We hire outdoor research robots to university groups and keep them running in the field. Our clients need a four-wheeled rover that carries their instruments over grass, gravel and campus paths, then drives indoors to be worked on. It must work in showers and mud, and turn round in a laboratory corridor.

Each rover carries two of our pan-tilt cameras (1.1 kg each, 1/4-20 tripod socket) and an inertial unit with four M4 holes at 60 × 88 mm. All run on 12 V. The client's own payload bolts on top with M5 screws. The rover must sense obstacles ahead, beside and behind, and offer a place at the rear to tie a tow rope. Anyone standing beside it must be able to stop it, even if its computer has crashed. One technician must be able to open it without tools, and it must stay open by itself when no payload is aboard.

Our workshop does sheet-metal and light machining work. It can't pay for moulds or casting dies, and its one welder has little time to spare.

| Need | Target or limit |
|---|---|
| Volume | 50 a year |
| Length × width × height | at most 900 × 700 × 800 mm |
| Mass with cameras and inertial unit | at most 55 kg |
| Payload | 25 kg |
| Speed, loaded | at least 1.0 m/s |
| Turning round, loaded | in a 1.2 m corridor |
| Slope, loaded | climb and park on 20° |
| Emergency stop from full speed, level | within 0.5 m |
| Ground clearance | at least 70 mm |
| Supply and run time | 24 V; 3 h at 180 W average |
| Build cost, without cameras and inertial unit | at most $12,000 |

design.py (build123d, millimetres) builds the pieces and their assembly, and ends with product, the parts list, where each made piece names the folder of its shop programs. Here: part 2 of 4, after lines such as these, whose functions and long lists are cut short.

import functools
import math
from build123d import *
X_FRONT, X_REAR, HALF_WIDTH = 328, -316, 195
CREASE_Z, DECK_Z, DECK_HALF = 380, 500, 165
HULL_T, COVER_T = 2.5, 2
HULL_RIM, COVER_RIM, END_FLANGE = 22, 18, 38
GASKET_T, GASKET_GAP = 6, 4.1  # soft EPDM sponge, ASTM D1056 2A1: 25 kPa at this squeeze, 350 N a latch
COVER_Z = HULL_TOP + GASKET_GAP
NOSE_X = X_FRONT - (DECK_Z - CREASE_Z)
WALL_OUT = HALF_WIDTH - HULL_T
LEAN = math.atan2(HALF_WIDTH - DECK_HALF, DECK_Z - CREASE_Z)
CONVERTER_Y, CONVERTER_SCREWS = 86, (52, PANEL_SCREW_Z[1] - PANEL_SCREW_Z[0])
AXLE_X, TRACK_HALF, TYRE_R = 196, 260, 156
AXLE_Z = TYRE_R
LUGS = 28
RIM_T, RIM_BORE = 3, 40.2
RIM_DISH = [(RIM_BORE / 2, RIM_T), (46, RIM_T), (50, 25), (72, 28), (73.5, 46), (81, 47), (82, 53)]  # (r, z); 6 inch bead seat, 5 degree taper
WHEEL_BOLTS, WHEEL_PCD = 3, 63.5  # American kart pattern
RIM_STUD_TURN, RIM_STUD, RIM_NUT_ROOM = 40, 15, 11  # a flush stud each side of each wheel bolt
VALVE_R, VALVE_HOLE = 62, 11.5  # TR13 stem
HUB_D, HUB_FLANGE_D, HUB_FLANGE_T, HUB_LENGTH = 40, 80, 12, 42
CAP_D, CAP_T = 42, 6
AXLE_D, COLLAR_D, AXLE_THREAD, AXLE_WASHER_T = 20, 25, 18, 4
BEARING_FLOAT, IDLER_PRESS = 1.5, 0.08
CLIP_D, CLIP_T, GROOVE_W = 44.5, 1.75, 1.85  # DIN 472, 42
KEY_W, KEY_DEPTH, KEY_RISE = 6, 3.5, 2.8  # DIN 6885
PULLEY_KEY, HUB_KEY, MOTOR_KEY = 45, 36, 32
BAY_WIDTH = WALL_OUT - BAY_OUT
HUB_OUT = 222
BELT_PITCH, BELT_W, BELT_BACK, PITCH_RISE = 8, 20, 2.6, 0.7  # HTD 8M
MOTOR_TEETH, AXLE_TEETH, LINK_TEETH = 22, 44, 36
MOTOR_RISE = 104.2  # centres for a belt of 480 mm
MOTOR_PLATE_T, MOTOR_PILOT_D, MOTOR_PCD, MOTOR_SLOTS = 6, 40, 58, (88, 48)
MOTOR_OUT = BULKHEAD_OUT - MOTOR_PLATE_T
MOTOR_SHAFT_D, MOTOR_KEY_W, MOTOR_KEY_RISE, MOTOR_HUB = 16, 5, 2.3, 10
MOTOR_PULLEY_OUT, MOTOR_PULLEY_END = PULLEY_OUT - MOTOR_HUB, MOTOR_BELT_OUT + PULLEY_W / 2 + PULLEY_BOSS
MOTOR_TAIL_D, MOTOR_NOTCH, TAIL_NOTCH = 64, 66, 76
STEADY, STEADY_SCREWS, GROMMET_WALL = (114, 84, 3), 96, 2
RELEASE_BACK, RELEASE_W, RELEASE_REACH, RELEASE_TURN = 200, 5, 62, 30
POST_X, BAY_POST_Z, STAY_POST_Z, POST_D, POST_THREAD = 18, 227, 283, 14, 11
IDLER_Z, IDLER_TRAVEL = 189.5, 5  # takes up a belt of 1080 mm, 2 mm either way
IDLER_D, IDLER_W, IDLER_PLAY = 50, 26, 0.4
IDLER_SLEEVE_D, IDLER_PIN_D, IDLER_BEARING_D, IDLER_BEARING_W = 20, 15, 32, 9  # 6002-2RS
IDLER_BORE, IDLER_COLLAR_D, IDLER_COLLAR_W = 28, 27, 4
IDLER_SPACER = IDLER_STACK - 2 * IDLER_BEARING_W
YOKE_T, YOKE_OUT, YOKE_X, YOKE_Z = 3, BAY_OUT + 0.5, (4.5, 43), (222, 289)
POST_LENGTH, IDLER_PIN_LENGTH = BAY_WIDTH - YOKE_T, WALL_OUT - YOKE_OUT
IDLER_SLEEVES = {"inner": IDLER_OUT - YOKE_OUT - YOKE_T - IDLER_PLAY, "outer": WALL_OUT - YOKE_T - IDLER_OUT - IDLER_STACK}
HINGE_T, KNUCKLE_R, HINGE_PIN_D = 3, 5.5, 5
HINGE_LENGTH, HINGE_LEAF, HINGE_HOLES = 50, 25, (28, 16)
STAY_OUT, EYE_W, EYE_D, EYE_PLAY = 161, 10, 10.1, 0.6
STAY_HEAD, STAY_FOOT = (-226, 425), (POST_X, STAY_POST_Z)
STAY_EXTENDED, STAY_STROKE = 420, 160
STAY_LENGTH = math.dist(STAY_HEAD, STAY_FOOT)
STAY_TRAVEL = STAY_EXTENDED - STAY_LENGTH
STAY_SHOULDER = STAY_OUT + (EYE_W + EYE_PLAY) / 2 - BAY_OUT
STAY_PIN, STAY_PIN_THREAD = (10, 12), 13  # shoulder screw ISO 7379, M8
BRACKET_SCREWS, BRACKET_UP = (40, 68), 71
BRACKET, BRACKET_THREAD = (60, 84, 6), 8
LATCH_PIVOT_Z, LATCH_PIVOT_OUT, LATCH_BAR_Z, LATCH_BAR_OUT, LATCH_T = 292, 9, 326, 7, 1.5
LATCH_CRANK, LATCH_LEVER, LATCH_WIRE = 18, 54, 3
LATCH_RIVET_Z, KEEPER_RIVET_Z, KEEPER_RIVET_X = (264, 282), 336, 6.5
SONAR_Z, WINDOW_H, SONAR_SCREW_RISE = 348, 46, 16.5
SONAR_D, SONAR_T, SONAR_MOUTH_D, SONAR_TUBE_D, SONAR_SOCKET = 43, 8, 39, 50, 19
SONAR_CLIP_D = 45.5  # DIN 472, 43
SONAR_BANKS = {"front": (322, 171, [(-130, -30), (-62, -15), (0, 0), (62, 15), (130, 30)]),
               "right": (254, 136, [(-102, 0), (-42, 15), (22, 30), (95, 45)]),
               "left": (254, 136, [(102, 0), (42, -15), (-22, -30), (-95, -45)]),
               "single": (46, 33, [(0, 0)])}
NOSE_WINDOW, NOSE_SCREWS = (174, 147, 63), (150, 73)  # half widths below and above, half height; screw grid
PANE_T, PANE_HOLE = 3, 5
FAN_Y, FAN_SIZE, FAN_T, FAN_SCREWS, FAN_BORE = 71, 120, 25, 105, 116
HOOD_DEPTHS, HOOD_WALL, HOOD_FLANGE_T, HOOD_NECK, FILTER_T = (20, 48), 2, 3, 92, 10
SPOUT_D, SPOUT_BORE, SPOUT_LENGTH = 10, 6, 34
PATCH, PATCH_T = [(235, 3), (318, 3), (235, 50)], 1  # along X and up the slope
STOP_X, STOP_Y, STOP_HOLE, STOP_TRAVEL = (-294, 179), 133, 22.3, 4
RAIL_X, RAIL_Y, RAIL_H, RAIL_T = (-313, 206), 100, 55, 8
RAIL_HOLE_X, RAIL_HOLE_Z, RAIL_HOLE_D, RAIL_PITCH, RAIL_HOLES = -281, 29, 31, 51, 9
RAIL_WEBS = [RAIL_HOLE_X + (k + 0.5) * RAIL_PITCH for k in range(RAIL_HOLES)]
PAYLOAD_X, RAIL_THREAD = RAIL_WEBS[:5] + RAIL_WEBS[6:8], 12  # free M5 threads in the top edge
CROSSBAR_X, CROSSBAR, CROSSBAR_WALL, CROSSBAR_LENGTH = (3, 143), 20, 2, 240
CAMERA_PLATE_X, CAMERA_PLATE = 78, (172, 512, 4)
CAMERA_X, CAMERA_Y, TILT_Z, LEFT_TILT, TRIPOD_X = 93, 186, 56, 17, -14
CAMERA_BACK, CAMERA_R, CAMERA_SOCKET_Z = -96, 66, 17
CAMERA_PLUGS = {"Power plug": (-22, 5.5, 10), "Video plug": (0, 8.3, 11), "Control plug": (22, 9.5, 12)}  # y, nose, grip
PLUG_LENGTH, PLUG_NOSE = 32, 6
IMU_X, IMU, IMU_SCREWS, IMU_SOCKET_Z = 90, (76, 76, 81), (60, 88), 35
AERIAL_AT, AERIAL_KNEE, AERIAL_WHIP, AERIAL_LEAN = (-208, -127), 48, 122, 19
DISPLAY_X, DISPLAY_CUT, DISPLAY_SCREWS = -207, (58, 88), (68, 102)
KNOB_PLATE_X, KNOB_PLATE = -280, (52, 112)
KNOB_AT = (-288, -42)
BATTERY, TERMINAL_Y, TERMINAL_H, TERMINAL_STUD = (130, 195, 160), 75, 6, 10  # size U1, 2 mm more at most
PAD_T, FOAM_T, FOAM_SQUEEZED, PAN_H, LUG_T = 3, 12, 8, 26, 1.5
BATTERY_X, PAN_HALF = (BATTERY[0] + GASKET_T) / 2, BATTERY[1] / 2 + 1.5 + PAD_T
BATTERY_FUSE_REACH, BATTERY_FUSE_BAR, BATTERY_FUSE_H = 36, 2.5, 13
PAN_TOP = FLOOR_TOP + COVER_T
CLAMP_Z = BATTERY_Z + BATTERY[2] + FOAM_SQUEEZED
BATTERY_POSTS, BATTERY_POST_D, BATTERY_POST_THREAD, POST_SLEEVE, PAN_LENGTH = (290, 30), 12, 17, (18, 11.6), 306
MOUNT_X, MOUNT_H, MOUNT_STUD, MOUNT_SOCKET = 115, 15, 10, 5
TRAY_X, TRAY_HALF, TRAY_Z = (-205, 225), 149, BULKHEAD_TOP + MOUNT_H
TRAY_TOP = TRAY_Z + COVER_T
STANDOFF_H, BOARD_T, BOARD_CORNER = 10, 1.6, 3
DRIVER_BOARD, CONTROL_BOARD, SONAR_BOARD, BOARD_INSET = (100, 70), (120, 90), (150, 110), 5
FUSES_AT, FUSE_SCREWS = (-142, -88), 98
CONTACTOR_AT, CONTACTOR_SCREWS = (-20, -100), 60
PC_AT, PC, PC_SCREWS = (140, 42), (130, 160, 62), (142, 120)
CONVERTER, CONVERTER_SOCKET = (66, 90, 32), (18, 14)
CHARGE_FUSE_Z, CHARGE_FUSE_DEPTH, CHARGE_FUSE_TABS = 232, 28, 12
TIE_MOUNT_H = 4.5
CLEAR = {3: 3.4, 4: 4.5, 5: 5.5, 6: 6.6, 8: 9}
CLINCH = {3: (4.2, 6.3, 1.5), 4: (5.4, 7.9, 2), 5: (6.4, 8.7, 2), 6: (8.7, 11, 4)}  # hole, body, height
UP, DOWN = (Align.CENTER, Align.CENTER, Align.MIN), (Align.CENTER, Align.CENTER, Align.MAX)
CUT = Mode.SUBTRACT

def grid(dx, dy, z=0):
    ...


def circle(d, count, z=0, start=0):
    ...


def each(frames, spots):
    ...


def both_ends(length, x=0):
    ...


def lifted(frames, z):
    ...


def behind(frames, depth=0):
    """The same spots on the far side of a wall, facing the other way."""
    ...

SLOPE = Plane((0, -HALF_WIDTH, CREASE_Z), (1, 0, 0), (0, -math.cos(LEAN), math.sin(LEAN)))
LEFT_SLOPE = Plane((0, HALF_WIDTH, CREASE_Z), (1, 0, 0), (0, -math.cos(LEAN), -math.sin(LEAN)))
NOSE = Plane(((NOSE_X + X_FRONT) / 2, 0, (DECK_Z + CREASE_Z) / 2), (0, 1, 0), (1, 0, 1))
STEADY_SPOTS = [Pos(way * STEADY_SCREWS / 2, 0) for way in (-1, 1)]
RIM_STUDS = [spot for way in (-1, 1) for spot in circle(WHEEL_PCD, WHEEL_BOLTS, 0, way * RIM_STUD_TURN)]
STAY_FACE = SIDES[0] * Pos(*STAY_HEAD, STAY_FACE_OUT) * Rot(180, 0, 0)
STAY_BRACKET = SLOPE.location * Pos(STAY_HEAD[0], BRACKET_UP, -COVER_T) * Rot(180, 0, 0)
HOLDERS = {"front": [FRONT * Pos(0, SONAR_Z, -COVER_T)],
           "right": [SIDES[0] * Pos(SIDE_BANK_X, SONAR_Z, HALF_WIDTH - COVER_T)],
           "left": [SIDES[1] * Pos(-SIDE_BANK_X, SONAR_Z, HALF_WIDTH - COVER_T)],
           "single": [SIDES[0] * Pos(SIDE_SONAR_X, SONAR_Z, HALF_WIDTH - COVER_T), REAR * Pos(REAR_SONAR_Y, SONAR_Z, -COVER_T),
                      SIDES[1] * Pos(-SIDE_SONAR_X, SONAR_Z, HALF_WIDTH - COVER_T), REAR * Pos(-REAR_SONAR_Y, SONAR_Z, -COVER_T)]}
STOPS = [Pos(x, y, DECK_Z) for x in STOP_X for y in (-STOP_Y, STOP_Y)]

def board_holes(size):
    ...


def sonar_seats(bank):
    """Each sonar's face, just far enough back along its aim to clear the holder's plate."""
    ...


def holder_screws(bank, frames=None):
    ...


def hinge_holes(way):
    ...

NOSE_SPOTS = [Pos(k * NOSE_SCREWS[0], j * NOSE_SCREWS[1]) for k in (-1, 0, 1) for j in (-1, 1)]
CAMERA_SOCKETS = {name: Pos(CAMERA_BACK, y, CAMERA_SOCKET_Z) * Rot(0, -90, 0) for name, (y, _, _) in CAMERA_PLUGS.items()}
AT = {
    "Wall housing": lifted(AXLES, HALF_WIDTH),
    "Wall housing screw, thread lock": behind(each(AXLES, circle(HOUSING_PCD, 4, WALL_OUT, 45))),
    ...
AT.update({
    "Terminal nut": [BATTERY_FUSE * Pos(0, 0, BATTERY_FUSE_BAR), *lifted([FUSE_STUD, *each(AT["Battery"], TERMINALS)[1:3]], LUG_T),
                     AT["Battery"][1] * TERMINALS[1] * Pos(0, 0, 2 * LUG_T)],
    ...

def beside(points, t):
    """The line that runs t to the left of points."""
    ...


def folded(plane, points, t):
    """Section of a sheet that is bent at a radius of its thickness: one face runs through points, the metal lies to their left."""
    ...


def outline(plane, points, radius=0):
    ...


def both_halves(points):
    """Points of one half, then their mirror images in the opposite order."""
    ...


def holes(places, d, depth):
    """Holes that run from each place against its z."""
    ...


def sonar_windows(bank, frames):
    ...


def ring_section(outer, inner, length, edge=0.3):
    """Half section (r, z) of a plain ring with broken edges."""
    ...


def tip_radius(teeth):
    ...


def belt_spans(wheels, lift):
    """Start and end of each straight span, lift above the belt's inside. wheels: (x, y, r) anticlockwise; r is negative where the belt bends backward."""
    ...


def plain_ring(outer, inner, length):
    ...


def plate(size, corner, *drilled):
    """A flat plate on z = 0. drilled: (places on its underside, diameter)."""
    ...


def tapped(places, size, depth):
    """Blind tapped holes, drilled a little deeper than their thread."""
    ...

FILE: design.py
def make_idler_yoke():
    """Slides on the two posts of a belt bay: pressed down it tightens the link belt, and the posts' outer screws clamp it."""
    (back, front), (foot, top), ear = YOKE_X, YOKE_Z, 15
    with BuildPart() as yoke:
        section = [(-ear, -WALL_OUT), (front, -WALL_OUT), (front, -YOKE_OUT), (-ear, -YOKE_OUT)]
        extrude(folded(Plane.XY.offset(IDLER_Z - ear), section, YOKE_T), top - IDLER_Z + ear)
        side = [(-ear, IDLER_Z - ear), (ear, IDLER_Z - ear), (front - 10, foot - 16), (front - 10, foot), (front + 5, foot), (front + 5, top + 5),
                (back, top + 5), (back, foot), (-ear, IDLER_Z + ear)]
        extrude(outline(Plane.XZ, side, 2), HALF_WIDTH, mode=Mode.INTERSECT)
        for out, width in ((YOKE_OUT, POST_D + 0.5), (WALL_OUT - YOKE_T, CLEAR[5])):
            with BuildSketch(Plane.XZ.offset(out)):
                with Locations(STAY_FOOT, (POST_X, BAY_POST_Z)):
                    SlotCenterToCenter(2 * IDLER_TRAVEL, width, rotation=90)
                with Locations((POST_X, top)):
                    Rectangle(width, 2 * IDLER_TRAVEL)
                with Locations((0, IDLER_Z)):
                    Circle(IDLER_PIN_D / 2 + 0.1)
            extrude(amount=YOKE_T, mode=CUT)
    return yoke.part


def make_idler_pin():
    with BuildPart() as pin:
        Cylinder(IDLER_PIN_D / 2, IDLER_PIN_LENGTH, align=UP)
        chamfer(pin.edges().filter_by(GeomType.CIRCLE), 0.5)
    return pin.part


def make_idler():
    seat, r, land = (IDLER_BEARING_D - IDLER_PRESS) / 2, IDLER_D / 2, IDLER_BORE / 2
    near = [(land, IDLER_BEARING_W), (seat, IDLER_BEARING_W), (seat, 0.5), (seat + 0.5, 0), (r - 0.5, 0), (r, 0.5)]
    with BuildPart() as roller:
        revolve(outline(Plane.XZ, near + [(x, IDLER_W - z) for x, z in near[::-1]]), Axis.Z)
    return roller.part


def make_idler_spacer():
    """Backs one inner ring on the other while the pin is pressed in. Until then its collar centres it in the roller's bore."""
    with BuildPart() as spacer:
        revolve(outline(Plane.XZ, ring_section(IDLER_SLEEVE_D, IDLER_PIN_D + 0.2, IDLER_SPACER)), Axis.Z)
        collar = Plane.XZ.shift_origin((0, 0, (IDLER_SPACER - IDLER_COLLAR_W) / 2))
        revolve(outline(collar, ring_section(IDLER_COLLAR_D, IDLER_PIN_D + 0.2, IDLER_COLLAR_W)), Axis.Z)
    return spacer.part


def make_inner_idler_sleeve():
    return plain_ring(IDLER_SLEEVE_D, IDLER_PIN_D + 0.2, IDLER_SLEEVES["inner"])


def make_outer_idler_sleeve():
    return plain_ring(IDLER_SLEEVE_D, IDLER_PIN_D + 0.2, IDLER_SLEEVES["outer"])


def plain_post(d, length, thread=POST_THREAD):
    with BuildPart() as post:
        Cylinder(d / 2, length, align=UP)
        tapped(both_ends(length), 5, thread)
    return post.part


def make_bay_post():
    return plain_post(POST_D, POST_LENGTH)


def make_corner_post():
    return plain_post(POST_D, BAY_WIDTH)


def make_stay_post():
    a, b = STAY_PIN[0] / 2, POST_D / 2
    with BuildPart() as post:
        profile = [(0, 0), (a - 0.3, 0), (a, 0.3), (a, STAY_SHOULDER), (b, STAY_SHOULDER), (b, POST_LENGTH - 0.3), (b - 0.3, POST_LENGTH), (0, POST_LENGTH)]
        revolve(outline(Plane.XZ, profile), Axis.Z)
        tapped(both_ends(POST_LENGTH), 5, POST_THREAD)
    return post.part


def make_stay_sleeve():
    return plain_ring(POST_D, STAY_PIN[0] + 0.2, STAY_SHOULDER - EYE_W - EYE_PLAY)


def make_motor_plate():
    with BuildPart() as mount:
        with BuildSketch():
            RectangleRounded(MOTOR_SLOTS[0] + 20, MOTOR_SLOTS[1] + 28, 6)
            Circle(MOTOR_PILOT_D / 2 + 0.15, mode=CUT)
            with Locations(*circle(MOTOR_PCD, 4, 0, 45)):
                Circle(CLEAR[5] / 2, mode=CUT)
            with Locations(*grid(*MOTOR_SLOTS)):
                SlotCenterToCenter(6, CLEAR[6], rotation=90, mode=CUT)
        extrude(amount=MOTOR_PLATE_T)
    return mount.part


def make_motor_steady():
    """Carries the motor's tail in the far bulkhead, so that neither its weight nor the belt tilts it."""
    return plate(STEADY, 30, ([Pos()], MOTOR_TAIL_D + 2 * GROMMET_WALL), (STEADY_SPOTS, CLINCH[5][0]))


def make_steady_grommet():
    bore, t = MOTOR_TAIL_D / 2, STEADY[2]
    groove, lip = bore + GROMMET_WALL, bore + 2 * GROMMET_WALL
    near = [(groove, 0), (lip, 0), (lip - 1, -1.5), (bore + 1, -1.5), (bore, -0.5)]
    with BuildPart() as grommet:
        revolve(outline(Plane.XZ, near + [(r, t - z) for r, z in near[::-1]]), Axis.Z)
    return grommet.part


def belt(wheels):
    """A toothed belt; the teeth are drawn on its free spans only"""
    with BuildPart() as band:
        with BuildSketch():
            for lift, mode in ((BELT_BACK, Mode.ADD), (0, CUT)):
                spans = belt_spans(wheels, lift)
                with BuildLine():
                    for (a, b), (c, _) in zip(spans, spans[1:] + spans[:1]):
                        Line(a, b)
                        TangentArc(b, c, tangent=b - a)
                make_face(mode=mode)
            for a, b in belt_spans(wheels, -0.9):
                way = (b - a).normalized()
                with Locations(*[a + way * s for s in range(22, int((b - a).length) - 20, BELT_PITCH)]):
                    Circle(2.5)
        extrude(amount=BELT_W / 2, both=True)
    return band.part


def make_motor_belt():
    return belt([(0, 0, tip_radius(AXLE_TEETH)), (0, MOTOR_RISE, tip_radius(MOTOR_TEETH))])


def make_link_belt():
    r = tip_radius(LINK_TEETH)
    return belt([(-AXLE_X, 0, r), (AXLE_X, 0, r), (0, IDLER_Z - AXLE_Z, -IDLER_D / 2 - BELT_BACK)])


MOTOR_BARREL = [(70, 70), (76, 8), (80, 110), (76, 8), (MOTOR_TAIL_D, 50)]  # gearbox, shield, motor, shield, housing of brake and encoder
# where wires leave the gearmotor; x lies along the barrel
MOTOR_OUTLETS = {name: Rot(0, 0, 135) * Pos(d / 2, 0, -back) * Rot(0, 90, 0) for name, d, back in (("power", 76, 192), ("signals", MOTOR_TAIL_D, 219))}


def make_gearmotor():
    with BuildPart() as motor:
        Cylinder(MOTOR_PILOT_D / 2, 4, align=UP)
        z = 0
        for d, length in MOTOR_BARREL:
            with Locations((0, 0, z)):
                Cylinder(d / 2, length, align=DOWN)
            z -= length
        holes([Pos(0, 0, 4)], 20.06, 34)
        holes(circle(MOTOR_PCD, 4, 0, 45), 5, 12)
        with Locations(MOTOR_OUTLETS["signals"]):  # JST PH 7, for encoder, brake and thermal switch
            Box(15.8, 4.5, 9, mode=CUT)
        with BuildSketch(Plane.XY.offset(0.05 - RELEASE_BACK)):
            Circle(MOTOR_TAIL_D / 2)
            Circle(MOTOR_TAIL_D / 2 - 3.03, mode=CUT)
        extrude(amount=-RELEASE_W - 0.1, mode=CUT)
    return motor.part


def make_brake_release():
    """The gearmotor's cam ring: pushed down, it holds the brake off, and the rover can be rolled."""
    with BuildPart() as ring:
        with BuildSketch(Plane.XY.offset(-RELEASE_BACK)):
            Circle(MOTOR_TAIL_D / 2)
            with Locations((-RELEASE_REACH / 2, 0)):
                SlotOverall(RELEASE_REACH, 10)
            Circle(MOTOR_TAIL_D / 2 - 3, mode=CUT)
        extrude(amount=-RELEASE_W)
    return ring.part


def make_gearmotor_shaft():
    shoulder, end = MOTOR_PULLEY_OUT - MOTOR_OUT, MOTOR_PULLEY_END - 1 - MOTOR_OUT
    with BuildPart() as shaft:
        revolve(outline(Plane.XZ, [(0, -30), (10, -30), (10, shoulder), (MOTOR_SHAFT_D / 2, shoulder), (MOTOR_SHAFT_D / 2, end - 0.5),
                                   (MOTOR_SHAFT_D / 2 - 0.5, end), (0, end)]), Axis.Z)
        with BuildSketch(Plane.YZ.offset(MOTOR_SHAFT_D / 2 - 3)):
            with Locations((0, (shoulder + end) / 2)):
                SlotOverall(MOTOR_KEY, MOTOR_KEY_W, rotation=90)
        extrude(amount=MOTOR_KEY_W)
        holes([Pos(0, 0, end)], 5, 14)
    return shaft.part


# ---------------------------------------------------------------- wheels
HUB_FACE = TRACK_HALF - RIM_T - HUB_OUT
VALVE = Pos(-VALVE_R, 0, 28)


def make_hub():
    a, b, c, back = AXLE_D / 2, HUB_D / 2, HUB_FLANGE_D / 2, HUB_FACE - HUB_FLANGE_T
    with BuildPart() as hub:
        profile = [(a + 0.5, 0), (b - 2.5, 0), (b - 2, 0.5), (b - 2, back), (c - 0.5, back), (c, back + 0.5), (c, HUB_FACE - 0.5), (c - 0.5, HUB_FACE),
                   (b, HUB_FACE),
                   (b, HUB_LENGTH - 0.5), (b - 0.5, HUB_LENGTH), (a + 0.5, HUB_LENGTH), (a, HUB_LENGTH - 0.5), (a, 0.5)]
        revolve(outline(Plane.XZ, profile), Axis.Z)
        Box(a + KEY_RISE, KEY_W, HUB_LENGTH, align=(Align.MIN, Align.CENTER, Align.MIN), mode=CUT)
        holes(circle(WHEEL_PCD, WHEEL_BOLTS, HUB_FACE), 8, HUB_FLANGE_T)
        holes(lifted(RIM_STUDS, HUB_FACE), RIM_NUT_ROOM, HUB_FLANGE_T)  # too narrow for a socket: a mounted rim can't be split
    return hub.part


def make_hub_cap():
    r, bore = CAP_D / 2, CLEAR[8] / 2
    with BuildPart() as cap:
        revolve(outline(Plane.XZ, [(bore, 0), (r - 0.3, 0), (r, 0.3), (r, CAP_T - 1.5), (r - 1.5, CAP_T), (2 * bore, CAP_T), (bore, CAP_T - bore)]), Axis.Z)
    return cap.part


def rim_half(stud_hole, *more):
    with BuildPart() as rim:
        revolve(folded(Plane.XZ, RIM_DISH[::-1], RIM_T), Axis.Z)
        holes(circle(WHEEL_PCD, WHEEL_BOLTS, RIM_T), CLEAR[8], RIM_T)
        holes(lifted(RIM_STUDS, RIM_T), stud_hole, RIM_T)
        for place, d in more:
            holes([place], d, 10)
    return rim.part


def make_outer_rim_half():
    return rim_half(5, (VALVE, VALVE_HOLE))


def make_inner_rim_half():
    return rim_half(CLEAR[5])


TYRE_BEAD = [(76, 33), (76.2, 43), (82, 44)]  # (r, z) on the rim
TYRE_SKIN = [(85, 46), (96, 51), (110, 54.5), (126, 51), (137.5, 40), (146, 21), (149, 0)]
TYRE_ROOM = [(79, 33), (92, 44), (110, 49.5), (124, 46), (133.5, 37), (141, 20), (144, 0)]
# lugs: section (r, z), degrees of arc, and offset in pitches
TYRE_LUGS = [([(146, -7), (TYRE_R, -6), (TYRE_R, 6), (146, 7)], 7.5, 0),
             ([(146, 12), (TYRE_R - 1, 13), (TYRE_R - 5, 29), (142, 26)], 7, 0.5),
             ([(140, 31), (TYRE_R - 7.5, 35), (141, 48), (131, 55), (123, 55), (123, 50), (133, 42)], 7.5, 0)]


def across(points):
    """A half section's points and their mirror images in the wheel's middle plane."""
    return points + [(r, -z) for r, z in points[::-1] if z]


def make_tyre():
    with BuildPart() as tyre:
        with BuildSketch(Plane.XZ):
            with BuildLine():
                Spline(*across(TYRE_SKIN))
                Spline(*across(TYRE_ROOM))
                for way in (1, -1):
                    Polyline(*[(r, way * z) for r, z in (TYRE_ROOM[0], *TYRE_BEAD, TYRE_SKIN[0])])
            make_face()
            with Locations((117, 53.4), (117, -53.4)):  # kerb ribs
                Circle(1.6)
        revolve(axis=Axis.Z)
        lugs = []
        for section, arc, shift in TYRE_LUGS:
            for way in (1, -1) if section[0][1] > 0 else (1,):
                lug = revolve(outline(Plane.XZ, [(r, way * z) for r, z in section]), Axis.Z, arc, mode=Mode.PRIVATE)
                lugs += [Rot(0, 0, (k + shift) * 360 / LUGS - arc / 2) * lug for k in range(LUGS)]
        add(lugs)
    return tyre.part


def make_inner_tube():
    with BuildPart() as tube:
        with BuildSketch(Plane.XZ):
            for gap, mode in ((0.2, Mode.ADD), (1.4, CUT)):
                crown = [(r - gap * (r - 110) / 34, z and z - gap) for r, z in TYRE_ROOM]
                with BuildLine():
                    Spline(*across(crown))
                    Polyline(*across([crown[0], (75 + gap, 25 - gap), (54 + gap, 21.5 - gap), (52 + gap, 0)]))
                make_face(mode=mode)
        revolve(axis=Axis.Z)
        with Locations((-VALVE_R, 0, 20)):
            Cylinder(VALVE_HOLE / 2 - 0.2, 20, align=UP)
            Cylinder(4, 32, align=UP)
    return tube.part


# ---------------------------------------------------------------- supply and electronics
def trough(length, half, height, *drilled):
    """A shallow channel of cover sheet along X, its underside on z = 0."""
    with BuildPart() as channel:
        extrude(folded(Plane.YZ, both_halves([(-half, height), (-half, 0)]), COVER_T), length / 2, both=True)
        for spots, d in drilled:
            holes([Pos(spot.position.X, spot.position.Y, COVER_T) for spot in spots], d, COVER_T)
    return channel.part


def make_battery_pan():
    return trough(PAN_LENGTH, PAN_HALF + COVER_T, PAN_H, (grid(*BATTERY_POSTS), CLEAR[5]))


def make_battery_clamp():
    return trough(PAN_LENGTH, 30, 16, (grid(*BATTERY_POSTS), CLEAR[5]))


TRAY = Pos(sum(TRAY_X) / 2, 0, TRAY_TOP) * Rot(180, 0, 0)


def make_tray():
    drilled = ((AT["Tray screw, thread lock"], 5), (AT["Unit nut"], CLINCH[4][0]), (AT["Tray standoff"], CLINCH[3][0]))
    return trough(TRAY_X[1] - TRAY_X[0], TRAY_HALF, 12, *[(each([TRAY.inverse()], spots), d) for spots, d in drilled])


def make_edge_trim():
    """Keeps the wires off the tray's cut ends; the edge is x = 0."""
    with BuildPart() as trim:
        with BuildSketch(Plane.XZ):
            with Locations((-2, 0)):
                RectangleRounded(7, COVER_T + 2.4, 1)
            Rectangle(7, COVER_T, align=(Align.MAX, Align.CENTER), mode=CUT)
        extrude(amount=TRAY_HALF - 5, both=True)
    return trim.part


def make_battery_pad():
    return plate((2 * BATTERY[0], BATTERY[1] - 10, PAD_T), 5)


def make_clamp_pad():
    return plate((2 * BATTERY[0] - 10, 48, FOAM_T), 5)


def make_pan_strip():
    return plate((2 * BATTERY[0], 18, PAD_T), 3)


def make_battery_spacer():
    return plate((100, 120, GASKET_T), 5)


def make_battery_post():
    return plain_post(BATTERY_POST_D, CLAMP_Z - PAN_TOP, BATTERY_POST_THREAD)


def make_battery_fuse():
    with BuildPart() as fuse:
        with BuildSketch():
            with Locations((-BATTERY_FUSE_REACH / 2, 0)):
                SlotCenterToCenter(BATTERY_FUSE_REACH, 18)
            Circle(CLEAR[6] / 2, mode=CUT)
        extrude(amount=BATTERY_FUSE_BAR)
        with Locations((-BATTERY_FUSE_REACH, 0)):
            Box(22, 22, BATTERY_FUSE_H - 4, align=UP)
            Cylinder(8, BATTERY_FUSE_H, align=UP)
            Cylinder(3, BATTERY_FUSE_H + TERMINAL_STUD, align=UP)
    return fuse.part


def make_battery():
    with BuildPart() as battery:
        with BuildSketch():
            RectangleRounded(*BATTERY[:2], 6)
        extrude(amount=BATTERY[2])
        with BuildSketch(Plane.XY.offset(BATTERY[2] - 22)):  # seam of the lid
            Rectangle(*BATTERY[:2])
            RectangleRounded(BATTERY[0] - 2, BATTERY[1] - 2, 5, mode=CUT)
        extrude(amount=2, mode=CUT)
        with Locations((0, 0, BATTERY[2])):  # carrying handle, sunk in the lid
            Box(60, 96, 19, align=DOWN, mode=CUT)
            Box(18, 96, 4, align=DOWN)
        with Locations((0, -TERMINAL_Y, BATTERY[2]), (0, TERMINAL_Y, BATTERY[2])):  # M6 terminals
            Cylinder(8, TERMINAL_H, align=UP)
            Cylinder(3, TERMINAL_H + TERMINAL_STUD, align=UP)
    return battery.part


def bare_board(size):
    return plate((*size, BOARD_T), BOARD_CORNER, (board_holes(size), 3.2))


def make_driver_board():
    return bare_board(DRIVER_BOARD)


def make_control_board():
    return bare_board(CONTROL_BOARD)


def make_sonar_board():
    return bare_board(SONAR_BOARD)


PC_SOCKET_Z, PC_VIDEO = 42, [Pos(-PC[0] / 2, y, 20) * Rot(0, -90, 0) for y in (46, 66)]
PC_SOCKETS = {"power": (-66, 10, 10), "serial": (-38, 18, 9), "sensors": (2, 26, 9), "radio": (38, 13, 6), "network": (62, 11.7, 6.8)}  # y, width, height


def make_computer():
    length, width, height = PC
    with BuildPart() as computer:
        Box(length, width, height, align=UP)
        fillet(computer.edges().filter_by(Axis.X).group_by(Axis.Z)[-1], 4)
        with Locations((0, 0, height)):
            with GridLocations(0, 9, 1, 16):
                Box(length, 5, 10, align=DOWN, mode=CUT)
        Box(PC_SCREWS[0] + 12, PC_SCREWS[1] + 14, 3, align=UP)
        holes(grid(*PC_SCREWS, 3), CLEAR[4], 3)
        for y, w, h in PC_SOCKETS.values():
            with Locations((-length / 2, y, PC_SOCKET_Z)):
                Box(26, w, h, mode=CUT)
        holes(PC_VIDEO, 15, 8)
        with Locations(*PC_VIDEO):  # BNC
            Cylinder(4.8, 8, align=DOWN)
    return computer.part


FUSE_WAYS, FUSE_PITCH, FUSE_ROW_X, FUSE_TAB_Y, FUSE_DECK = 4, 13, 14, 26, 14
FUSE_INLET = Pos(-44, 0, FUSE_DECK + 10) * Rot(0, -90, 0)


def make_fuse_block():
    with BuildPart() as block:
        Box(88, 70, FUSE_DECK, align=UP)
        Box(FUSE_SCREWS + 12, 16, 3, align=UP)
        holes([Pos(way * FUSE_SCREWS / 2, 0, 3) for way in (-1, 1)], CLEAR[4], 3)
        with Locations((FUSE_ROW_X, 0, FUSE_DECK)):
            with GridLocations(FUSE_PITCH, 0, FUSE_WAYS, 1):  # blade fuses
                Box(5, 19, 12, align=UP)
            with GridLocations(FUSE_PITCH, 2 * FUSE_TAB_Y, FUSE_WAYS, 2):  # fused tabs, and those of the minus bar
                Box(0.8, 6.3, 8, align=UP)
        with Locations(FUSE_INLET):  # SB50
            Box(20, 39.5, 26, align=DOWN)
            with GridLocations(0, 18.5, 1, 2):
                Box(16, 17, 15, align=DOWN, mode=CUT)
                Box(3, 8, 15, align=DOWN)
    return block.part


CONTACTOR_H, CONTACTOR_TABS = 36, (18, 16)


def make_contactor():
    with BuildPart() as contactor:
        Box(50, 34, CONTACTOR_H, align=UP)
        Box(CONTACTOR_SCREWS + 10, 16, 3, align=UP)
        holes([Pos(way * CONTACTOR_SCREWS / 2, 0, 3) for way in (-1, 1)], CLEAR[4], 3)
        with Locations((0, 0, CONTACTOR_H)):
            with GridLocations(*CONTACTOR_TABS, 3, 2):
                Box(0.8, 6.3, 8, align=UP)
    return contactor.part


def make_converter():
    with BuildPart() as converter:
        Box(*CONVERTER, align=UP)
        with Locations((0, 0, CONVERTER[2])):
            with GridLocations(8, 0, 7, 1):
                Box(4, CONVERTER[1], 6, align=DOWN, mode=CUT)
        holes(behind(grid(*CONVERTER_SCREWS)), 5, 10)
        with Locations((CONVERTER[0] / 2, *CONVERTER_SOCKET)):  # Mini-Fit 2x4
            Box(18, 18, 9.6, mode=CUT)
    return converter.part


def make_charge_fuse():
    with BuildPart() as fuse:
        with Locations((0, 0, -HULL_T)):
            Box(26, 15, CHARGE_FUSE_DEPTH, align=DOWN)
            Cylinder(6, 11, align=UP)
            Cylinder(3.5, 15, align=UP)
        with Locations(*[(way * CHARGE_FUSE_TABS / 2, 0, -HULL_T - CHARGE_FUSE_DEPTH) for way in (-1, 1)]):
            Box(0.8, 6.3, 8, align=DOWN)
    return fuse.part


BREAKER_DEPTH, BREAKER_STUDS = 36, 30


def make_breaker():
    """Case and toggle are one solid"""
    with BuildPart() as breaker:
        with Locations((0, 0, -HULL_T)):
            Box(52, 20, BREAKER_DEPTH, align=DOWN)
            Cylinder(6, 11, align=UP)
            Cone(2, 3, 26, align=UP)
        with Locations(*[(way * BREAKER_STUDS / 2, 0, -HULL_T - BREAKER_DEPTH) for way in (-1, 1)]):
            Cylinder(6, 4, align=DOWN)
            Cylinder(2.5, 13, align=DOWN)
    return breaker.part


PORT_DEPTH = 22


def panel_socket(pins):
    """A sealed socket for a 22 mm hole, with round contacts or, without pins, an RJ45 mouth."""
    with BuildPart() as socket:
        Cylinder(14, 4, align=UP)
        Cylinder(11, PORT_DEPTH, align=DOWN)
        if pins:
            holes(circle(11, pins, 4), 2.4, 12)
        else:
            with Locations((0, 0, 4)):
                Box(12, 11, 13, align=DOWN, mode=CUT)
    return socket.part


def make_rubber_mount():
    with BuildPart() as mount:
        Cylinder(7.5, MOUNT_H, align=UP)
        Cylinder(2, MOUNT_STUD, align=DOWN)
        holes([Pos(0, 0, MOUNT_H)], 4, MOUNT_SOCKET)
    return mount.part


# ---------------------------------------------------------------- cover
COVER_SIDE = [(HALF_WIDTH - COVER_RIM, COVER_Z), (HALF_WIDTH, COVER_Z), (HALF_WIDTH, CREASE_Z), (DECK_HALF, DECK_Z)]
SLOPE_LENGTH = (DECK_Z - CREASE_Z) / math.cos(LEAN)
NOSE_HALF_LENGTH = (DECK_Z - CREASE_Z) / math.sqrt(2)
WELD_GAP = 0.1

def make_cover_shell():
    with BuildPart() as shell:
        extrude(folded(Plane.YZ.offset(X_REAR), both_halves(COVER_SIDE), COVER_T), X_FRONT - X_REAR)
        with Locations((NOSE_X, 0, DECK_Z - 4)):
            Box(200, 400, 10, align=(Align.MIN, Align.CENTER, Align.MIN), mode=CUT)
        for slope in (SLOPE, LEFT_SLOPE):
            extrude(outline(slope, [(X_FRONT + 1, 1), (X_FRONT + 1, SLOPE_LENGTH), (NOSE_X, SLOPE_LENGTH), (NOSE_X, SLOPE_LENGTH - 5),
                                    (NOSE_X + 5, SLOPE_LENGTH - 5), (X_FRONT - 1, 1)]), 6, both=True, mode=CUT)
            # opening for a laser scanner's side view, under the patch
            extrude(outline(slope, [(PATCH[0][0] + 7, 12), (PATCH[0][0] + 53, 12), (PATCH[0][0] + 7, 38)], 2), 4, both=True, mode=CUT)
        for bank, frames in (("right", HOLDERS["right"]), ("left", HOLDERS["left"]), ("single", HOLDERS["single"][::2])):
            extrude(sonar_windows(bank, frames), COVER_T, mode=CUT)
            holes(holder_screws(bank, frames), CLEAR[4], COVER_T)
        holes(AT["Bracket screw, thread lock"], CLEAR[3], COVER_T)
        holes(lifted(AT["Keeper rivet"], -LATCH_T), 3.2, COVER_T)
        with BuildSketch(Plane.XY.offset(DECK_Z)):
            with Locations((DISPLAY_X, 0)):
                RectangleRounded(*DISPLAY_CUT, 2)
        extrude(amount=-COVER_T, mode=CUT)
        holes(AT["Display nut"], CLINCH[3][0], COVER_T)
        holes(STOPS, STOP_HOLE, COVER_T)
        holes(AT["Gland"] + [Pos(*AERIAL_AT, DECK_Z)], 12.3, COVER_T)
        holes([Pos(*KNOB_AT, DECK_Z)], 10.3, COVER_T)
        holes(AT["Rail screw, thread lock"], CLEAR[5], COVER_T)
        holes(behind(AT["Deck standoff"]), CLINCH[3][0], COVER_T)
    return shell.part


def rim_notches():
    """Where the shell's rim passes an end of the cover."""
    with BuildSketch(Plane.YZ) as notches:
        with Locations((-HALF_WIDTH, COVER_Z), (HALF_WIDTH, COVER_Z)):
            Rectangle(2 * COVER_RIM + 0.6, 4 * COVER_T)
    return notches.sketch


def make_cover_nose():
    half = HALF_WIDTH - COVER_T - WELD_GAP
    with BuildPart() as nose:
        profile = [(X_FRONT - COVER_RIM, COVER_Z), (X_FRONT, COVER_Z), (X_FRONT, CREASE_Z), (NOSE_X + 1, DECK_Z - 1)]
        extrude(folded(Plane.XZ, profile, COVER_T), half, both=True)
        extrude(rim_notches(), X_FRONT + 1, mode=CUT)
        for way in (-1, 1):
            taper = [(half - 0.5, 2 - NOSE_HALF_LENGTH), (half + 5, 2 - NOSE_HALF_LENGTH), (half + 5, NOSE_HALF_LENGTH),
                     (half - HALF_WIDTH + DECK_HALF, NOSE_HALF_LENGTH)]
            extrude(outline(NOSE, [(way * u, v) for u, v in taper]), COVER_T + 0.5, both=True, mode=CUT)
        low, high, rise = NOSE_WINDOW
        extrude(outline(NOSE, both_halves([(low, -rise), (high, rise)]), 3), -COVER_T, mode=CUT)
        holes(AT["Pane screw"], CLEAR[4], COVER_T)
        extrude(sonar_windows("front", HOLDERS["front"]), COVER_T, mode=CUT)
        holes(holder_screws("front"), CLEAR[4], COVER_T)
    return nose.part


def make_cover_back():
    room = [(p.X, p.Y) for p in beside(both_halves(COVER_SIDE), COVER_T + WELD_GAP)[2:4]]
    with BuildPart() as back:
        extrude(folded(Plane.XZ, [(X_REAR, DECK_Z), (X_REAR, COVER_Z), (X_REAR + COVER_RIM, COVER_Z)], COVER_T), HALF_WIDTH, both=True)
        extrude(outline(Plane.YZ, both_halves([(room[0][0], COVER_Z - 10), *room]), COVER_T), X_REAR - 1, mode=Mode.INTERSECT)
        extrude(rim_notches(), X_REAR - 1, mode=CUT)
        extrude(sonar_windows("single", HOLDERS["single"][1::2]), COVER_T, mode=CUT)
        holes(holder_screws("single", HOLDERS["single"][1::2]), CLEAR[4], COVER_T)
        holes(AT["Cover hinge nut"], CLINCH[4][0], COVER_T)
    return back.part


def make_nose_pane():
    with BuildPart() as pane:
        extrude(outline(Plane.XY, both_halves([(176.5, -80), (176.5, -24), (159, 80)]), 4), PANE_T)
        fans = [Pos(y, 0, PANE_T) for y in (-FAN_Y, FAN_Y)]
        holes(fans, FAN_BORE, PANE_T)
        holes(each(fans, grid(FAN_SCREWS, FAN_SCREWS)) + lifted(NOSE_SPOTS, PANE_T), PANE_HOLE, PANE_T)
    return pane.part


def make_corner_patch():
    with BuildPart() as patch:
        extrude(outline(Plane.XY, PATCH, 1), PATCH_T)
    return patch.part


def bracket_threads():
    """For the screws at the thin end, for those at the thick end, and for the gas spring's pin."""
    screws = behind(grid(*BRACKET_SCREWS))
    return screws[::2], screws[1::2], STAY_BRACKET.inverse() * STAY_FACE


def make_stay_bracket():
    """A wedge on the cover's leaning side, which gives the gas spring an upright face."""
    width, length, thin = BRACKET
    through, blind, pin = bracket_threads()
    knee = pin.position.Y - (pin.position.Z - thin) / math.tan(LEAN)
    with BuildPart() as bracket:
        section = [(-length / 2, 0), (length / 2, 0), (length / 2, thin + (length / 2 - knee) * math.tan(LEAN)), (knee, thin), (-length / 2, thin)]
        extrude(outline(Plane.YZ, section), width / 2, both=True)
        holes(through, 3, thin)
        tapped(blind, 3, BRACKET_THREAD)
        holes([pin], 8, STAY_PIN_THREAD)
    return bracket.part


def sonar_holder(bank):
    """A black plate behind a window of the cover, with a tube for each sonar; its face is z = 0."""
    span, seats = SONAR_BANKS[bank][1], sonar_seats(bank)
    screws = grid(2 * span, 2 * SONAR_SCREW_RISE)
    with BuildPart() as holder:
        with BuildSketch():
            RectangleRounded(2 * span + 10, WINDOW_H + 10, 4)
        extrude(amount=-3)
        with Locations(*screws):
            Cylinder(4.8, 13, align=DOWN)
        with Locations(*lifted(seats, -SONAR_T - 4)):
            Cylinder(SONAR_TUBE_D / 2, 70, align=UP)
        split(bisect_by=Plane.XY, keep=Keep.BOTTOM)
        holes(behind(seats), SONAR_MOUTH_D, 60)
        holes(seats, SONAR_D + 0.3, SONAR_T + 5)
        holes(lifted(seats, -SONAR_T), SONAR_CLIP_D + 0.2, 2.2)
        holes(screws, 3, 13)
    return holder.part


def make_front_sonar_holder():
    return sonar_holder("front")


def make_right_sonar_holder():
    return sonar_holder("right")


def make_left_sonar_holder():
    return sonar_holder("left")


def make_single_sonar_holder():
    return sonar_holder("single")


def make_sonar():
    with BuildPart() as sonar:
        Cylinder(SONAR_D / 2, SONAR_T, align=DOWN)
        Cylinder(17, SONAR_T + 5, align=DOWN)
        Box(11.8, 6.5, SONAR_SOCKET, align=DOWN)  # JST PH 4
        with Locations((0, 0, -SONAR_SOCKET)):
            Box(9.8, 4.5, 4.5, align=UP, mode=CUT)
        with BuildSketch():  # grille
            for r in (18, 13, 8):
                Circle(r)
                Circle(r - 3, mode=CUT)
        extrude(amount=-0.6, mode=CUT)
    return sonar.part


def make_fan():
    """Frame and rotor are one solid"""
    with BuildPart() as fan:
        with BuildSketch():
            RectangleRounded(FAN_SIZE, FAN_SIZE, 7)
            Circle(FAN_BORE / 2, mode=CUT)
        extrude(amount=-FAN_T)
        holes(grid(FAN_SCREWS, FAN_SCREWS), CLEAR[4], FAN_T)
        with Locations((0, 0, -FAN_T)):
            Cylinder(21, FAN_T - 2, align=UP)
            with PolarLocations(39.5, 4, 45):
                Box(40, 5, 2, align=UP)
        with Locations((0, 0, -12)):
            with PolarLocations(35, 7):
                Box(39, 26, 1.2, rotation=(35, 0, 0))
    return fan.part


def make_fan_guard():
    wire, reach = 1.6, FAN_SCREWS / math.sqrt(2)
    with BuildPart() as guard:
        with BuildSketch(Plane.XZ):
            with Locations(*[(r, 4.6) for r in range(9, 59, 7)]):
                Circle(wire / 2)
        revolve(axis=Axis.Z)
        for turn in (45, 135):
            leg = [(reach - 3, 0), (reach - 8, 0), (reach - 13, 2.8)]
            back = [(x, z + wire) for x, z in both_halves(leg)[::-1]]
            extrude(outline(Plane.XZ.rotated((0, 0, turn)), both_halves(leg) + back), wire / 2, both=True)
        with Locations(*grid(FAN_SCREWS, FAN_SCREWS)):
            Cylinder(4.2, wire, align=UP)
        holes(grid(FAN_SCREWS, FAN_SCREWS, wire), CLEAR[4], wire)
    return guard.part


def hood_body(wall):
    """The hood's outside, or the room in it, which is open at its upper end."""
    half, (shallow, deep) = FAN_SIZE / 2, HOOD_DEPTHS
    with BuildPart() as body:
        with BuildSketch():
            Rectangle(HOOD_NECK - 2 * wall, FAN_SIZE)
            Rectangle(FAN_SIZE - 2 * wall, HOOD_NECK - 2 * wall)
        extrude(amount=-deep)
        side = [(wall - half, 0), (half, 0), (half, wall - deep), (half - FILTER_T, wall - deep), (wall - half, wall - shallow)]
        extrude(outline(Plane.YZ, side), half, both=True, mode=Mode.INTERSECT)
    return body.part


def make_fan_hood():
    """Shuts a fan's inner side, at z = 0. The air turns upward through the filter; rain stays behind and leaves by the spout, ahead of the tray."""
    sump = Pos(0, HOOD_WALL - FAN_SIZE / 2, HOOD_WALL - HOOD_DEPTHS[0]) * Rot(-45, 0, 0) * Pos(0, 0, 4)
    with BuildPart() as hood:
        add(hood_body(0))
        with Locations(sump):
            Cylinder(SPOUT_D / 2, SPOUT_LENGTH, align=DOWN)
        add(hood_body(HOOD_WALL), mode=CUT)
        holes([sump], SPOUT_BORE, SPOUT_LENGTH)
        with BuildSketch():
            RectangleRounded(FAN_SIZE, FAN_SIZE, 7)
            Circle(FAN_BORE / 2 - 0.5, mode=CUT)
        extrude(amount=-HOOD_FLANGE_T)
        holes(grid(FAN_SCREWS, FAN_SCREWS), PANE_HOLE, HOOD_FLANGE_T)
    return hood.part


def make_fan_filter():
    return plate((HOOD_NECK - 2 * HOOD_WALL + 1, HOOD_DEPTHS[1] - HOOD_WALL - HOOD_FLANGE_T + 1, FILTER_T), 1)


def make_latch_base():
    """Its origin lies under the lever's pivot."""
    foot = LATCH_RIVET_Z[0] - LATCH_PIVOT_Z - 6
    with BuildPart() as base:
        extrude(outline(Plane.XY, both_halves([(7.5, foot), (7.5, -LATCH_CRANK), (10, 4 - LATCH_CRANK), (10, 6)]), 1), LATCH_T)
        Box(12, 6, LATCH_PIVOT_OUT, align=UP)
        with Locations(Pos(0, 0, LATCH_PIVOT_OUT) * Rot(0, 90, 0)):
            Cylinder(3, 12)
            Cylinder(LATCH_WIRE / 2, 16)
        holes([Pos(0, z - LATCH_PIVOT_Z, LATCH_T) for z in LATCH_RIVET_Z], 3.2, LATCH_T)
    return base.part


def make_latch_lever():
    """Shut, the loop pulls nearer the wall than the pivot, past centre, and holds the lever's cheeks on the base."""
    knee = -LATCH_CRANK - 10
    with BuildPart() as lever:
        cheek = [(4, 5.5), (4, 14), (knee, 14), (-LATCH_LEVER, 13), (-LATCH_LEVER, 9), (knee, LATCH_T), (4 - LATCH_CRANK, LATCH_T)]
        extrude(outline(Plane.YZ, cheek, 1.5), 7.5, both=True)
        extrude(outline(Plane.YZ, [(5, 0), (5, 12.6), (knee, 12.6), (-LATCH_LEVER - 1, 11.6), (-LATCH_LEVER - 1, 0)]), 6.1, both=True, mode=CUT)
        holes([Pos(8, y, z) * Rot(0, 90, 0) for y, z in ((0, LATCH_PIVOT_OUT), (-LATCH_CRANK, LATCH_BAR_OUT))], LATCH_WIRE + 0.1, 16)
    return lever.part


def make_latch_loop():
    bar, root = LATCH_BAR_Z - LATCH_PIVOT_Z, -LATCH_CRANK
    with BuildPart() as loop:
        with BuildLine(Plane.XY.offset(LATCH_BAR_OUT)) as wire:
            FilletPolyline((4, root), (12, root), (12, bar), (-12, bar), (-12, root), (-4, root), radius=3)
        with BuildSketch(Plane((4, root, LATCH_BAR_OUT), z_dir=(1, 0, 0))):
            Circle(LATCH_WIRE / 2)
        sweep(path=wire.line)
    return loop.part


def make_latch_keeper():
    ledge, lip = LATCH_BAR_Z - LATCH_WIRE / 2 - KEEPER_RIVET_Z, LATCH_BAR_OUT + LATCH_WIRE / 2 + 0.5
    with BuildPart() as keeper:
        extrude(outline(Plane.XY, both_halves([(13, -22), (13, 6)]), 2), LATCH_T)
        hook = [(ledge, 1), (ledge, lip), (ledge + LATCH_WIRE, lip), (ledge + LATCH_WIRE, lip + 2), (ledge - 3, lip + 2), (ledge - 9, 1)]
        extrude(outline(Plane.YZ, hook), 8.5, both=True)
        holes([Pos(x, 0, LATCH_T) for x in (-KEEPER_RIVET_X, KEEPER_RIVET_X)], 3.2, LATCH_T)
    return keeper.part


def hinge_leaf(way, knuckles):
    """way: -1 for the hull's leaf, which carries the pin, 1 for the cover's. knuckles: (place, length)."""
    pin, root = Pos(0, 0, KNUCKLE_R) * Rot(0, 90, 0), KNUCKLE_R + 0.5
    with BuildPart() as leaf:
        extrude(outline(Plane.XY, both_halves([(HINGE_LENGTH / 2, way * root), (HINGE_LENGTH / 2, way * HINGE_LEAF)])), HINGE_T)
        for x, length in knuckles:
            with Locations(Pos(x, 0) * pin):
                Cylinder(KNUCKLE_R - 0.1, length)
            with Locations((x, way * (root + 1) / 2)):
                Box(length, root + 1, HINGE_T - 0.1, align=UP)
        with Locations(pin):
            Cylinder(HINGE_PIN_D / 2 + (0 if way < 0 else 0.05), HINGE_LENGTH, mode=Mode.ADD if way < 0 else CUT)
        holes(hinge_holes(way), CLEAR[4], HINGE_T)
    return leaf.part


def stay_eye(z):
    with BuildSketch(Plane.YZ) as eye:
        with Locations((0, z)):
            Circle(9)
            Circle(EYE_D / 2, mode=CUT)
    return eye.sketch


PISTON_AT, PISTON_LENGTH = 26, 10


def make_gas_spring_tube():
    gland = PISTON_AT + PISTON_LENGTH + STAY_STROKE
    with BuildPart() as tube:
        revolve(outline(Plane.XZ, [(0, 7), (4, 7), (4, 18), (9, 20), (9, gland + 14), (4.03, gland + 14), (4.03, gland), (7.5, gland), (7.5, PISTON_AT),
                                   (0, PISTON_AT)]), Axis.Z)
        extrude(stay_eye(0), EYE_W / 2, both=True)
    return tube.part


def make_gas_spring_rod():
    piston = PISTON_AT + STAY_STROKE - STAY_TRAVEL
    with BuildPart() as rod:
        with Locations((0, 0, piston)):
            Cylinder(7.45, PISTON_LENGTH, align=UP)
            Cylinder(4, STAY_LENGTH - piston - 7, align=UP)
        extrude(stay_eye(STAY_LENGTH), EYE_W / 2, both=True)
    return rod.part


STOP_DEPTH = 32


def make_stop_switch():
    with BuildPart() as switch:
        Cylinder(13.5, 6, align=UP)
        Cylinder(11, STOP_DEPTH, align=DOWN)
        holes([Pos(0, 0, 6)], 14.1, 16 + STOP_TRAVEL)
        holes([Pos(0, 0, -8)], 16.2, 2 + STOP_TRAVEL)
    return switch.part


def make_stop_button():
    with BuildPart() as button:
        with BuildSketch(Plane.XZ):
            with BuildLine():
                Polyline((0, 25), (0, -10), (8, -10), (8, -8), (7, -8), (7, 15), (15, 15), (15, 21))
                ThreePointArc((15, 21), (8, 24), (0, 25))
            make_face()
        revolve(axis=Axis.Z)
    return button.part


def make_display():
    with BuildPart() as display:
        with BuildSketch():
            RectangleRounded(DISPLAY_SCREWS[0] + 10, DISPLAY_SCREWS[1] + 10, 4)
        extrude(amount=3)
        Box(DISPLAY_CUT[0] - 3, DISPLAY_CUT[1] - 3, 14, align=DOWN)
        with Locations((0, 0, 3)):
            Box(50, 84, 1, align=DOWN, mode=CUT)
        holes(grid(*DISPLAY_SCREWS, 3), CLEAR[3], 3)
    return display.part


def make_knob_plate():
    return plate((*KNOB_PLATE, COVER_T), 4, ([Pos(KNOB_AT[0] - KNOB_PLATE_X, KNOB_AT[1])], 10.3))


def make_encoder():
    with BuildPart() as encoder:
        Box(16, 16, 14, align=DOWN)
        Cylinder(5, 10, align=UP)
        holes([Pos(0, 0, 10)], 6.06, 16)
    return encoder.part


def make_encoder_shaft():
    with BuildPart() as shaft:
        with Locations((0, 0, -6)):
            Cylinder(3, 23, align=UP)
        with Locations((3, 0, 11)):
            Box(3, 6, 6, align=UP, mode=CUT)
    return shaft.part


def make_knob():
    with BuildPart() as knob:
        revolve(outline(Plane.XZ, [(0, 11), (10, 11), (9, 19), (0, 19)]), Axis.Z)
        with BuildSketch(Plane.XY.offset(11)):  # tight on a 6 mm D shaft
            Circle(2.98)
            with Locations((3, 0)):
                Rectangle(3, 6, mode=CUT)
        extrude(amount=6, mode=CUT)
    return knob.part


RADIO = (70, 34, 16)
RADIO_SOCKET = (20 + RADIO[0] / 2, 0, -RADIO[2] / 2)


def make_radio():
    with BuildPart() as radio:
        with Locations((20, 0)):
            Box(*RADIO, align=DOWN)
        with Locations(RADIO_SOCKET):  # micro USB
            Box(12, 7.5, 2.5, mode=CUT)
        Cylinder(6, 16, align=UP)
    return radio.part


def make_aerial():
    with BuildPart() as aerial:
        revolve(outline(Plane.XZ, [(6, 0), (7.5, 0), (7.5, 14), (6, 18), (5.5, AERIAL_KNEE), (0, AERIAL_KNEE), (0, 10), (6, 10)]), Axis.Z)
        with Locations(Pos(0, 0, AERIAL_KNEE) * Rot(0, AERIAL_LEAN, 0)):
            Sphere(6.2)
            Cone(5, 4, AERIAL_WHIP, align=UP)
        fillet(aerial.edges().sort_by(Axis.Z)[-1], 2.5)
    return aerial.part


# ---------------------------------------------------------------- rails and payload
def make_rail():
    rear, front = RAIL_X
    with BuildPart() as rail:
        with BuildSketch(Plane.XZ):
            add(outline(Plane.XY, [(rear, 0), (front, 0), (front, 3), (front - RAIL_H + 3, RAIL_H), (rear, RAIL_H)], 1))
            with Locations(*[(RAIL_HOLE_X + k * RAIL_PITCH, RAIL_HOLE_Z) for k in range(RAIL_HOLES)]):
                Circle(RAIL_HOLE_D / 2, mode=CUT)
        extrude(amount=RAIL_T / 2, both=True)
        for size, places in rail_threads().items():
            tapped(places, size, RAIL_THREAD)
    return rail.part


def rail_threads():
    return {5: behind([Pos(x, 0) for x in RAIL_WEBS]) + [Pos(x, 0, RAIL_H) for x in PAYLOAD_X],
            4: [Pos(x, 0, RAIL_H) for x in CROSSBAR_X]}


def crossbar_holes():
    return [Pos(0, y, CROSSBAR / 2) for y in (-RAIL_Y, RAIL_Y)]


def make_crossbar():
    with BuildPart() as bar:
        with BuildSketch(Plane.XZ):
            Rectangle(CROSSBAR, CROSSBAR)
            Rectangle(CROSSBAR - 2 * CROSSBAR_WALL, CROSSBAR - 2 * CROSSBAR_WALL, mode=CUT)
        extrude(amount=CROSSBAR_LENGTH / 2, both=True)
        holes(crossbar_holes(), CLEAR[4], CROSSBAR)
    return bar.part


def make_camera_plate():
    screws = [Pos(x - CAMERA_PLATE_X, y) for x in CROSSBAR_X for y in (-RAIL_Y, RAIL_Y)]
    tripods = [Pos(CAMERA_X + TRIPOD_X - CAMERA_PLATE_X, y) for y in (-CAMERA_Y, CAMERA_Y)]  # for 1/4-20 UNC tripod screws
    return plate(CAMERA_PLATE, 3, (screws, CLEAR[4]), (tripods, 7), (each([Pos(IMU_X - CAMERA_PLATE_X, 0)], grid(*IMU_SCREWS)), 4))


def make_imu():
    with BuildPart() as imu:
        Box(*IMU, align=UP)
        chamfer(imu.edges().filter_by(Axis.Z) + imu.edges().group_by(Axis.Z)[-1], 0.8)
        Box(IMU[0], IMU_SCREWS[1] + 10, 4, align=UP)
        holes(grid(*IMU_SCREWS, 4), CLEAR[4], 4)
        with Locations((-IMU[0] / 2, 0, IMU_SOCKET_Z)):  # D-sub 15
            Box(2 * PLUG_NOSE, 26, 9, mode=CUT)
    return imu.part


def make_imu_plug():
    with BuildPart() as plug:
        extrude(outline(Plane.YZ, both_halves([(20, 0), (20, 14), (7, PLUG_LENGTH)]), 2), 7.5, both=True)
        Box(9.04, 26, PLUG_NOSE, align=DOWN)
    return plug.part


def make_camera_base():
    with BuildPart() as base:
        with BuildSketch():
            with BuildLine():
                flank = Vector(CAMERA_R, 0).rotate(Axis.Z, 96)
                FilletPolyline(flank, (CAMERA_BACK, 56), (CAMERA_BACK, -56), (flank.X, -flank.Y), radius=14)
                ThreePointArc((flank.X, -flank.Y), (CAMERA_R, 0), flank)
            make_face()
        extrude(amount=50)
        split(bisect_by=Plane((0, 0, 32), z_dir=(0.13, 0, 1)), keep=Keep.BOTTOM)
        fillet(base.faces().sort_by(Axis.Z)[-1].edges(), 12)
        revolve(outline(Plane.XZ, [(0, 8), (44, 8), (54, 16), (58.5, 50), (0, 50)]), Axis.Z, mode=CUT)
        holes([Pos(0, 0, 8)], 12.06, 6)
        holes([Pos(TRIPOD_X, 0) * Rot(180, 0, 0)], 6.35, 7)
        for name, (_, nose, _) in CAMERA_PLUGS.items():
            holes([CAMERA_SOCKETS[name]], nose, PLUG_NOSE)
    return base.part


def camera_plug(name):
    _, nose, grip = CAMERA_PLUGS[name]
    with BuildPart() as plug:
        revolve(outline(Plane.XZ, [(0, -PLUG_NOSE), (nose / 2, -PLUG_NOSE), (nose / 2, 0), (grip / 2, 0), (grip / 2, 18), (3.5, 22), (2.5, PLUG_LENGTH),
                                   (0, PLUG_LENGTH)]), Axis.Z)
    return plug.part


def make_camera_yoke():
    with BuildPart() as yoke:
        revolve(outline(Plane.XZ, [(0, 2), (6, 2), (6, 8.2), (43, 8.2), (43, 12), (0, 12)]), Axis.Z)
        extrude(outline(Plane.XZ, [(-12, 12), (12, 12), (7, TILT_Z + 6), (-7, TILT_Z + 6)]), 10, both=True)
        with Locations(Pos(0, 0, TILT_Z) * Rot(90, 0, 0)):
            Cylinder(4, 44)
    return yoke.part


HEAD_FRONT, HEAD_HALF, HEAD_TOP, CROWN_R, LENS_Z = 52, 35, 47, 330, 15


def make_camera_head():
    """Its origin lies on the tilt axis."""
    with BuildPart() as head:
        with BuildSketch(Plane.XY.offset(-42)):
            with BuildLine():
                FilletPolyline((-31, HEAD_HALF), (HEAD_FRONT, HEAD_HALF), (HEAD_FRONT, -HEAD_HALF), (-31, -HEAD_HALF), radius=12)
                ThreePointArc((-31, -HEAD_HALF), (-31 - HEAD_HALF, 0), (-31, HEAD_HALF))
            make_face()
        extrude(amount=100)
        with Locations((8, 0, HEAD_TOP - CROWN_R)):
            Sphere(CROWN_R, rotation=(90, 0, 0), mode=Mode.INTERSECT)
        fillet(head.faces().sort_by(Axis.Z)[-1].edges(), 7)
        with BuildSketch(Plane.XZ):  # tail, neck and chin
            with BuildLine():
                Polyline((-40, -10), (-42, 10), (-70, 17), (-70, 60), (60, 60), (60, 4), (40, -10))
                ThreePointArc((40, -10), (0, -41), (-40, -10))
            make_face()
        extrude(amount=40, both=True, mode=Mode.INTERSECT)
        extrude(outline(Plane.XZ, [(-42, -45), (42, -45), (12, 0), (10, 11), (-10, 11), (-12, 0)]), 10.2, both=True, mode=CUT)
        with Locations(Rot(90, 0, 0)):
            Cylinder(4.03, 44.2, mode=CUT)
        with Locations(Pos(HEAD_FRONT, 0, LENS_Z) * Rot(0, 90, 0)):
            Cone(19, 23, 5, align=DOWN, mode=CUT)
            Cylinder(17, 8, align=DOWN, mode=CUT)
    return head.part


def make_camera_lens():
    with BuildPart() as lens:
        Cylinder(17, 3, align=UP)
    return lens.part


# ---------------------------------------------------------------- standard parts
BUTTON_HEAD = {3: (5.7, 1.65, 2), 4: (7.6, 2.2, 2.5), 5: (9.5, 2.75, 3), 6.35: (11, 3.4, 4), 8: (14, 4.4, 5)}  # ISO 7380: head, height, key
CAP_HEAD = {5: (8.5, 4), 6: (10, 5), 8: (13, 6)}  # ISO 4762: head, key
LOCK_NUT = {4: (7, 3.2, 5), 5: (8, 4.7, 6.2), 6: (10, 5.2, 7), 8: (13, 6.8, 9.2)}  # ISO 10511: flats, hexagon, height


def hexagon(flats, z):
    with BuildSketch(Plane.XY.offset(z)) as shape:
        RegularPolygon(flats / 2, 6, major_radius=False)
    return shape.sketch


@functools.cache
def button_screw(d, length, flange=0):
    head, height, key = BUTTON_HEAD[d]
    with BuildPart() as screw:
        revolve(outline(Plane.XZ, [(0, -length), (d / 2, -length), (d / 2, 0), (head / 2, 0), (head / 2, 0.15 * height), (0.45 * head, 0.4 * height),
                                   (0.22 * head, height), (0, height)]), Axis.Z)
        if flange:
            Cylinder(flange / 2, 1, align=UP)
        extrude(hexagon(key, height), -0.7 * height, mode=CUT)
    return screw.part


@functools.cache
def cap_screw(d, length):
    head, key = CAP_HEAD[d]
    with BuildPart() as screw:
        Cylinder(head / 2, d, align=UP)
        Cylinder(d / 2, length, align=DOWN)
        extrude(hexagon(key, d), -0.55 * d, mode=CUT)
    return screw.part


def countersunk_screw(d, length):
    with BuildPart() as screw:
        revolve(outline(Plane.XZ, [(0, -length), (d / 2, -length), (d / 2, -0.62 * d), (1.12 * d, 0), (0, 0)]), Axis.Z)
        extrude(hexagon(5, 0), -3.5, mode=CUT)
    return screw.part


def tapping_screw(d, length):
    with BuildPart() as screw:
        revolve(outline(Plane.XZ, [(0, -length), (0.4, -length), (d / 2, 0.8 * d - length), (d / 2, 0), (3.7, 0), (3.7, 1.9), (2.4, 3.2), (0, 3.2)]), Axis.Z)
        with Locations(Pos(0, 0, 3.2), Pos(0, 0, 3.2) * Rot(0, 0, 90)):
            Box(4, 0.9, 1.7, align=DOWN, mode=CUT)
    return screw.part


@functools.cache
def nut(d, flats, height, collar=0):
    with BuildPart() as piece:
        extrude(hexagon(flats, 0), height)
        if collar:
            Cylinder(0.45 * flats, collar, align=UP)
        Hole(d / 2)
    return piece.part


def lock_nut(d):
    return nut(d, *LOCK_NUT[d])


@functools.cache
def clinch_nut(d):
    shank, body, height = CLINCH[d]
    with BuildPart() as piece:
        Cylinder(body / 2, height, align=UP)
        Cylinder(shank / 2, 0.9, align=DOWN)
        Hole(d / 2)
    return piece.part


@functools.cache
def sleeve(outer, inner, length):
    with BuildPart() as piece:
        Cylinder(outer / 2, length, align=UP)
        if inner:
            Hole(inner / 2)
    return piece.part


def rivet(grip):
    with BuildPart() as piece:
        head = [(0, 1.8), (1.6, 1.3), (2.6, 0), (1.5, 0)]
        revolve(outline(Plane.XZ, head + [(r, -grip - z) for r, z in head[::-1]]), Axis.Z)
    return piece.part


def circlip(groove):
    with BuildPart() as clip:
        with BuildSketch():
            Circle(groove / 2)
            Circle(groove / 2 - 3.75, mode=CUT)
            with Locations((0, 20)):
                Rectangle(9, 8, mode=CUT)
        extrude(amount=CLIP_T)
    return clip.part


def make_stay_pin():
    d, length = STAY_PIN
    with BuildPart() as pin:
        revolve(outline(Plane.XZ, [(0, -STAY_PIN_THREAD), (4, -STAY_PIN_THREAD), (4, 0), (d / 2, 0), (d / 2, length), (8, length), (8, length + 7),
                                   (0, length + 7)]), Axis.Z)
        extrude(hexagon(5, length + 7), -4, mode=CUT)
    return pin.part


def make_tie_mount():
    with BuildPart() as mount:
        Box(19, 19, 1.5, align=UP)
        Box(8, 8, TIE_MOUNT_H, align=UP)
        with Locations((0, 0, 1.5)):
            Box(5, 10, 1.6, align=UP, mode=CUT)
    return mount.part
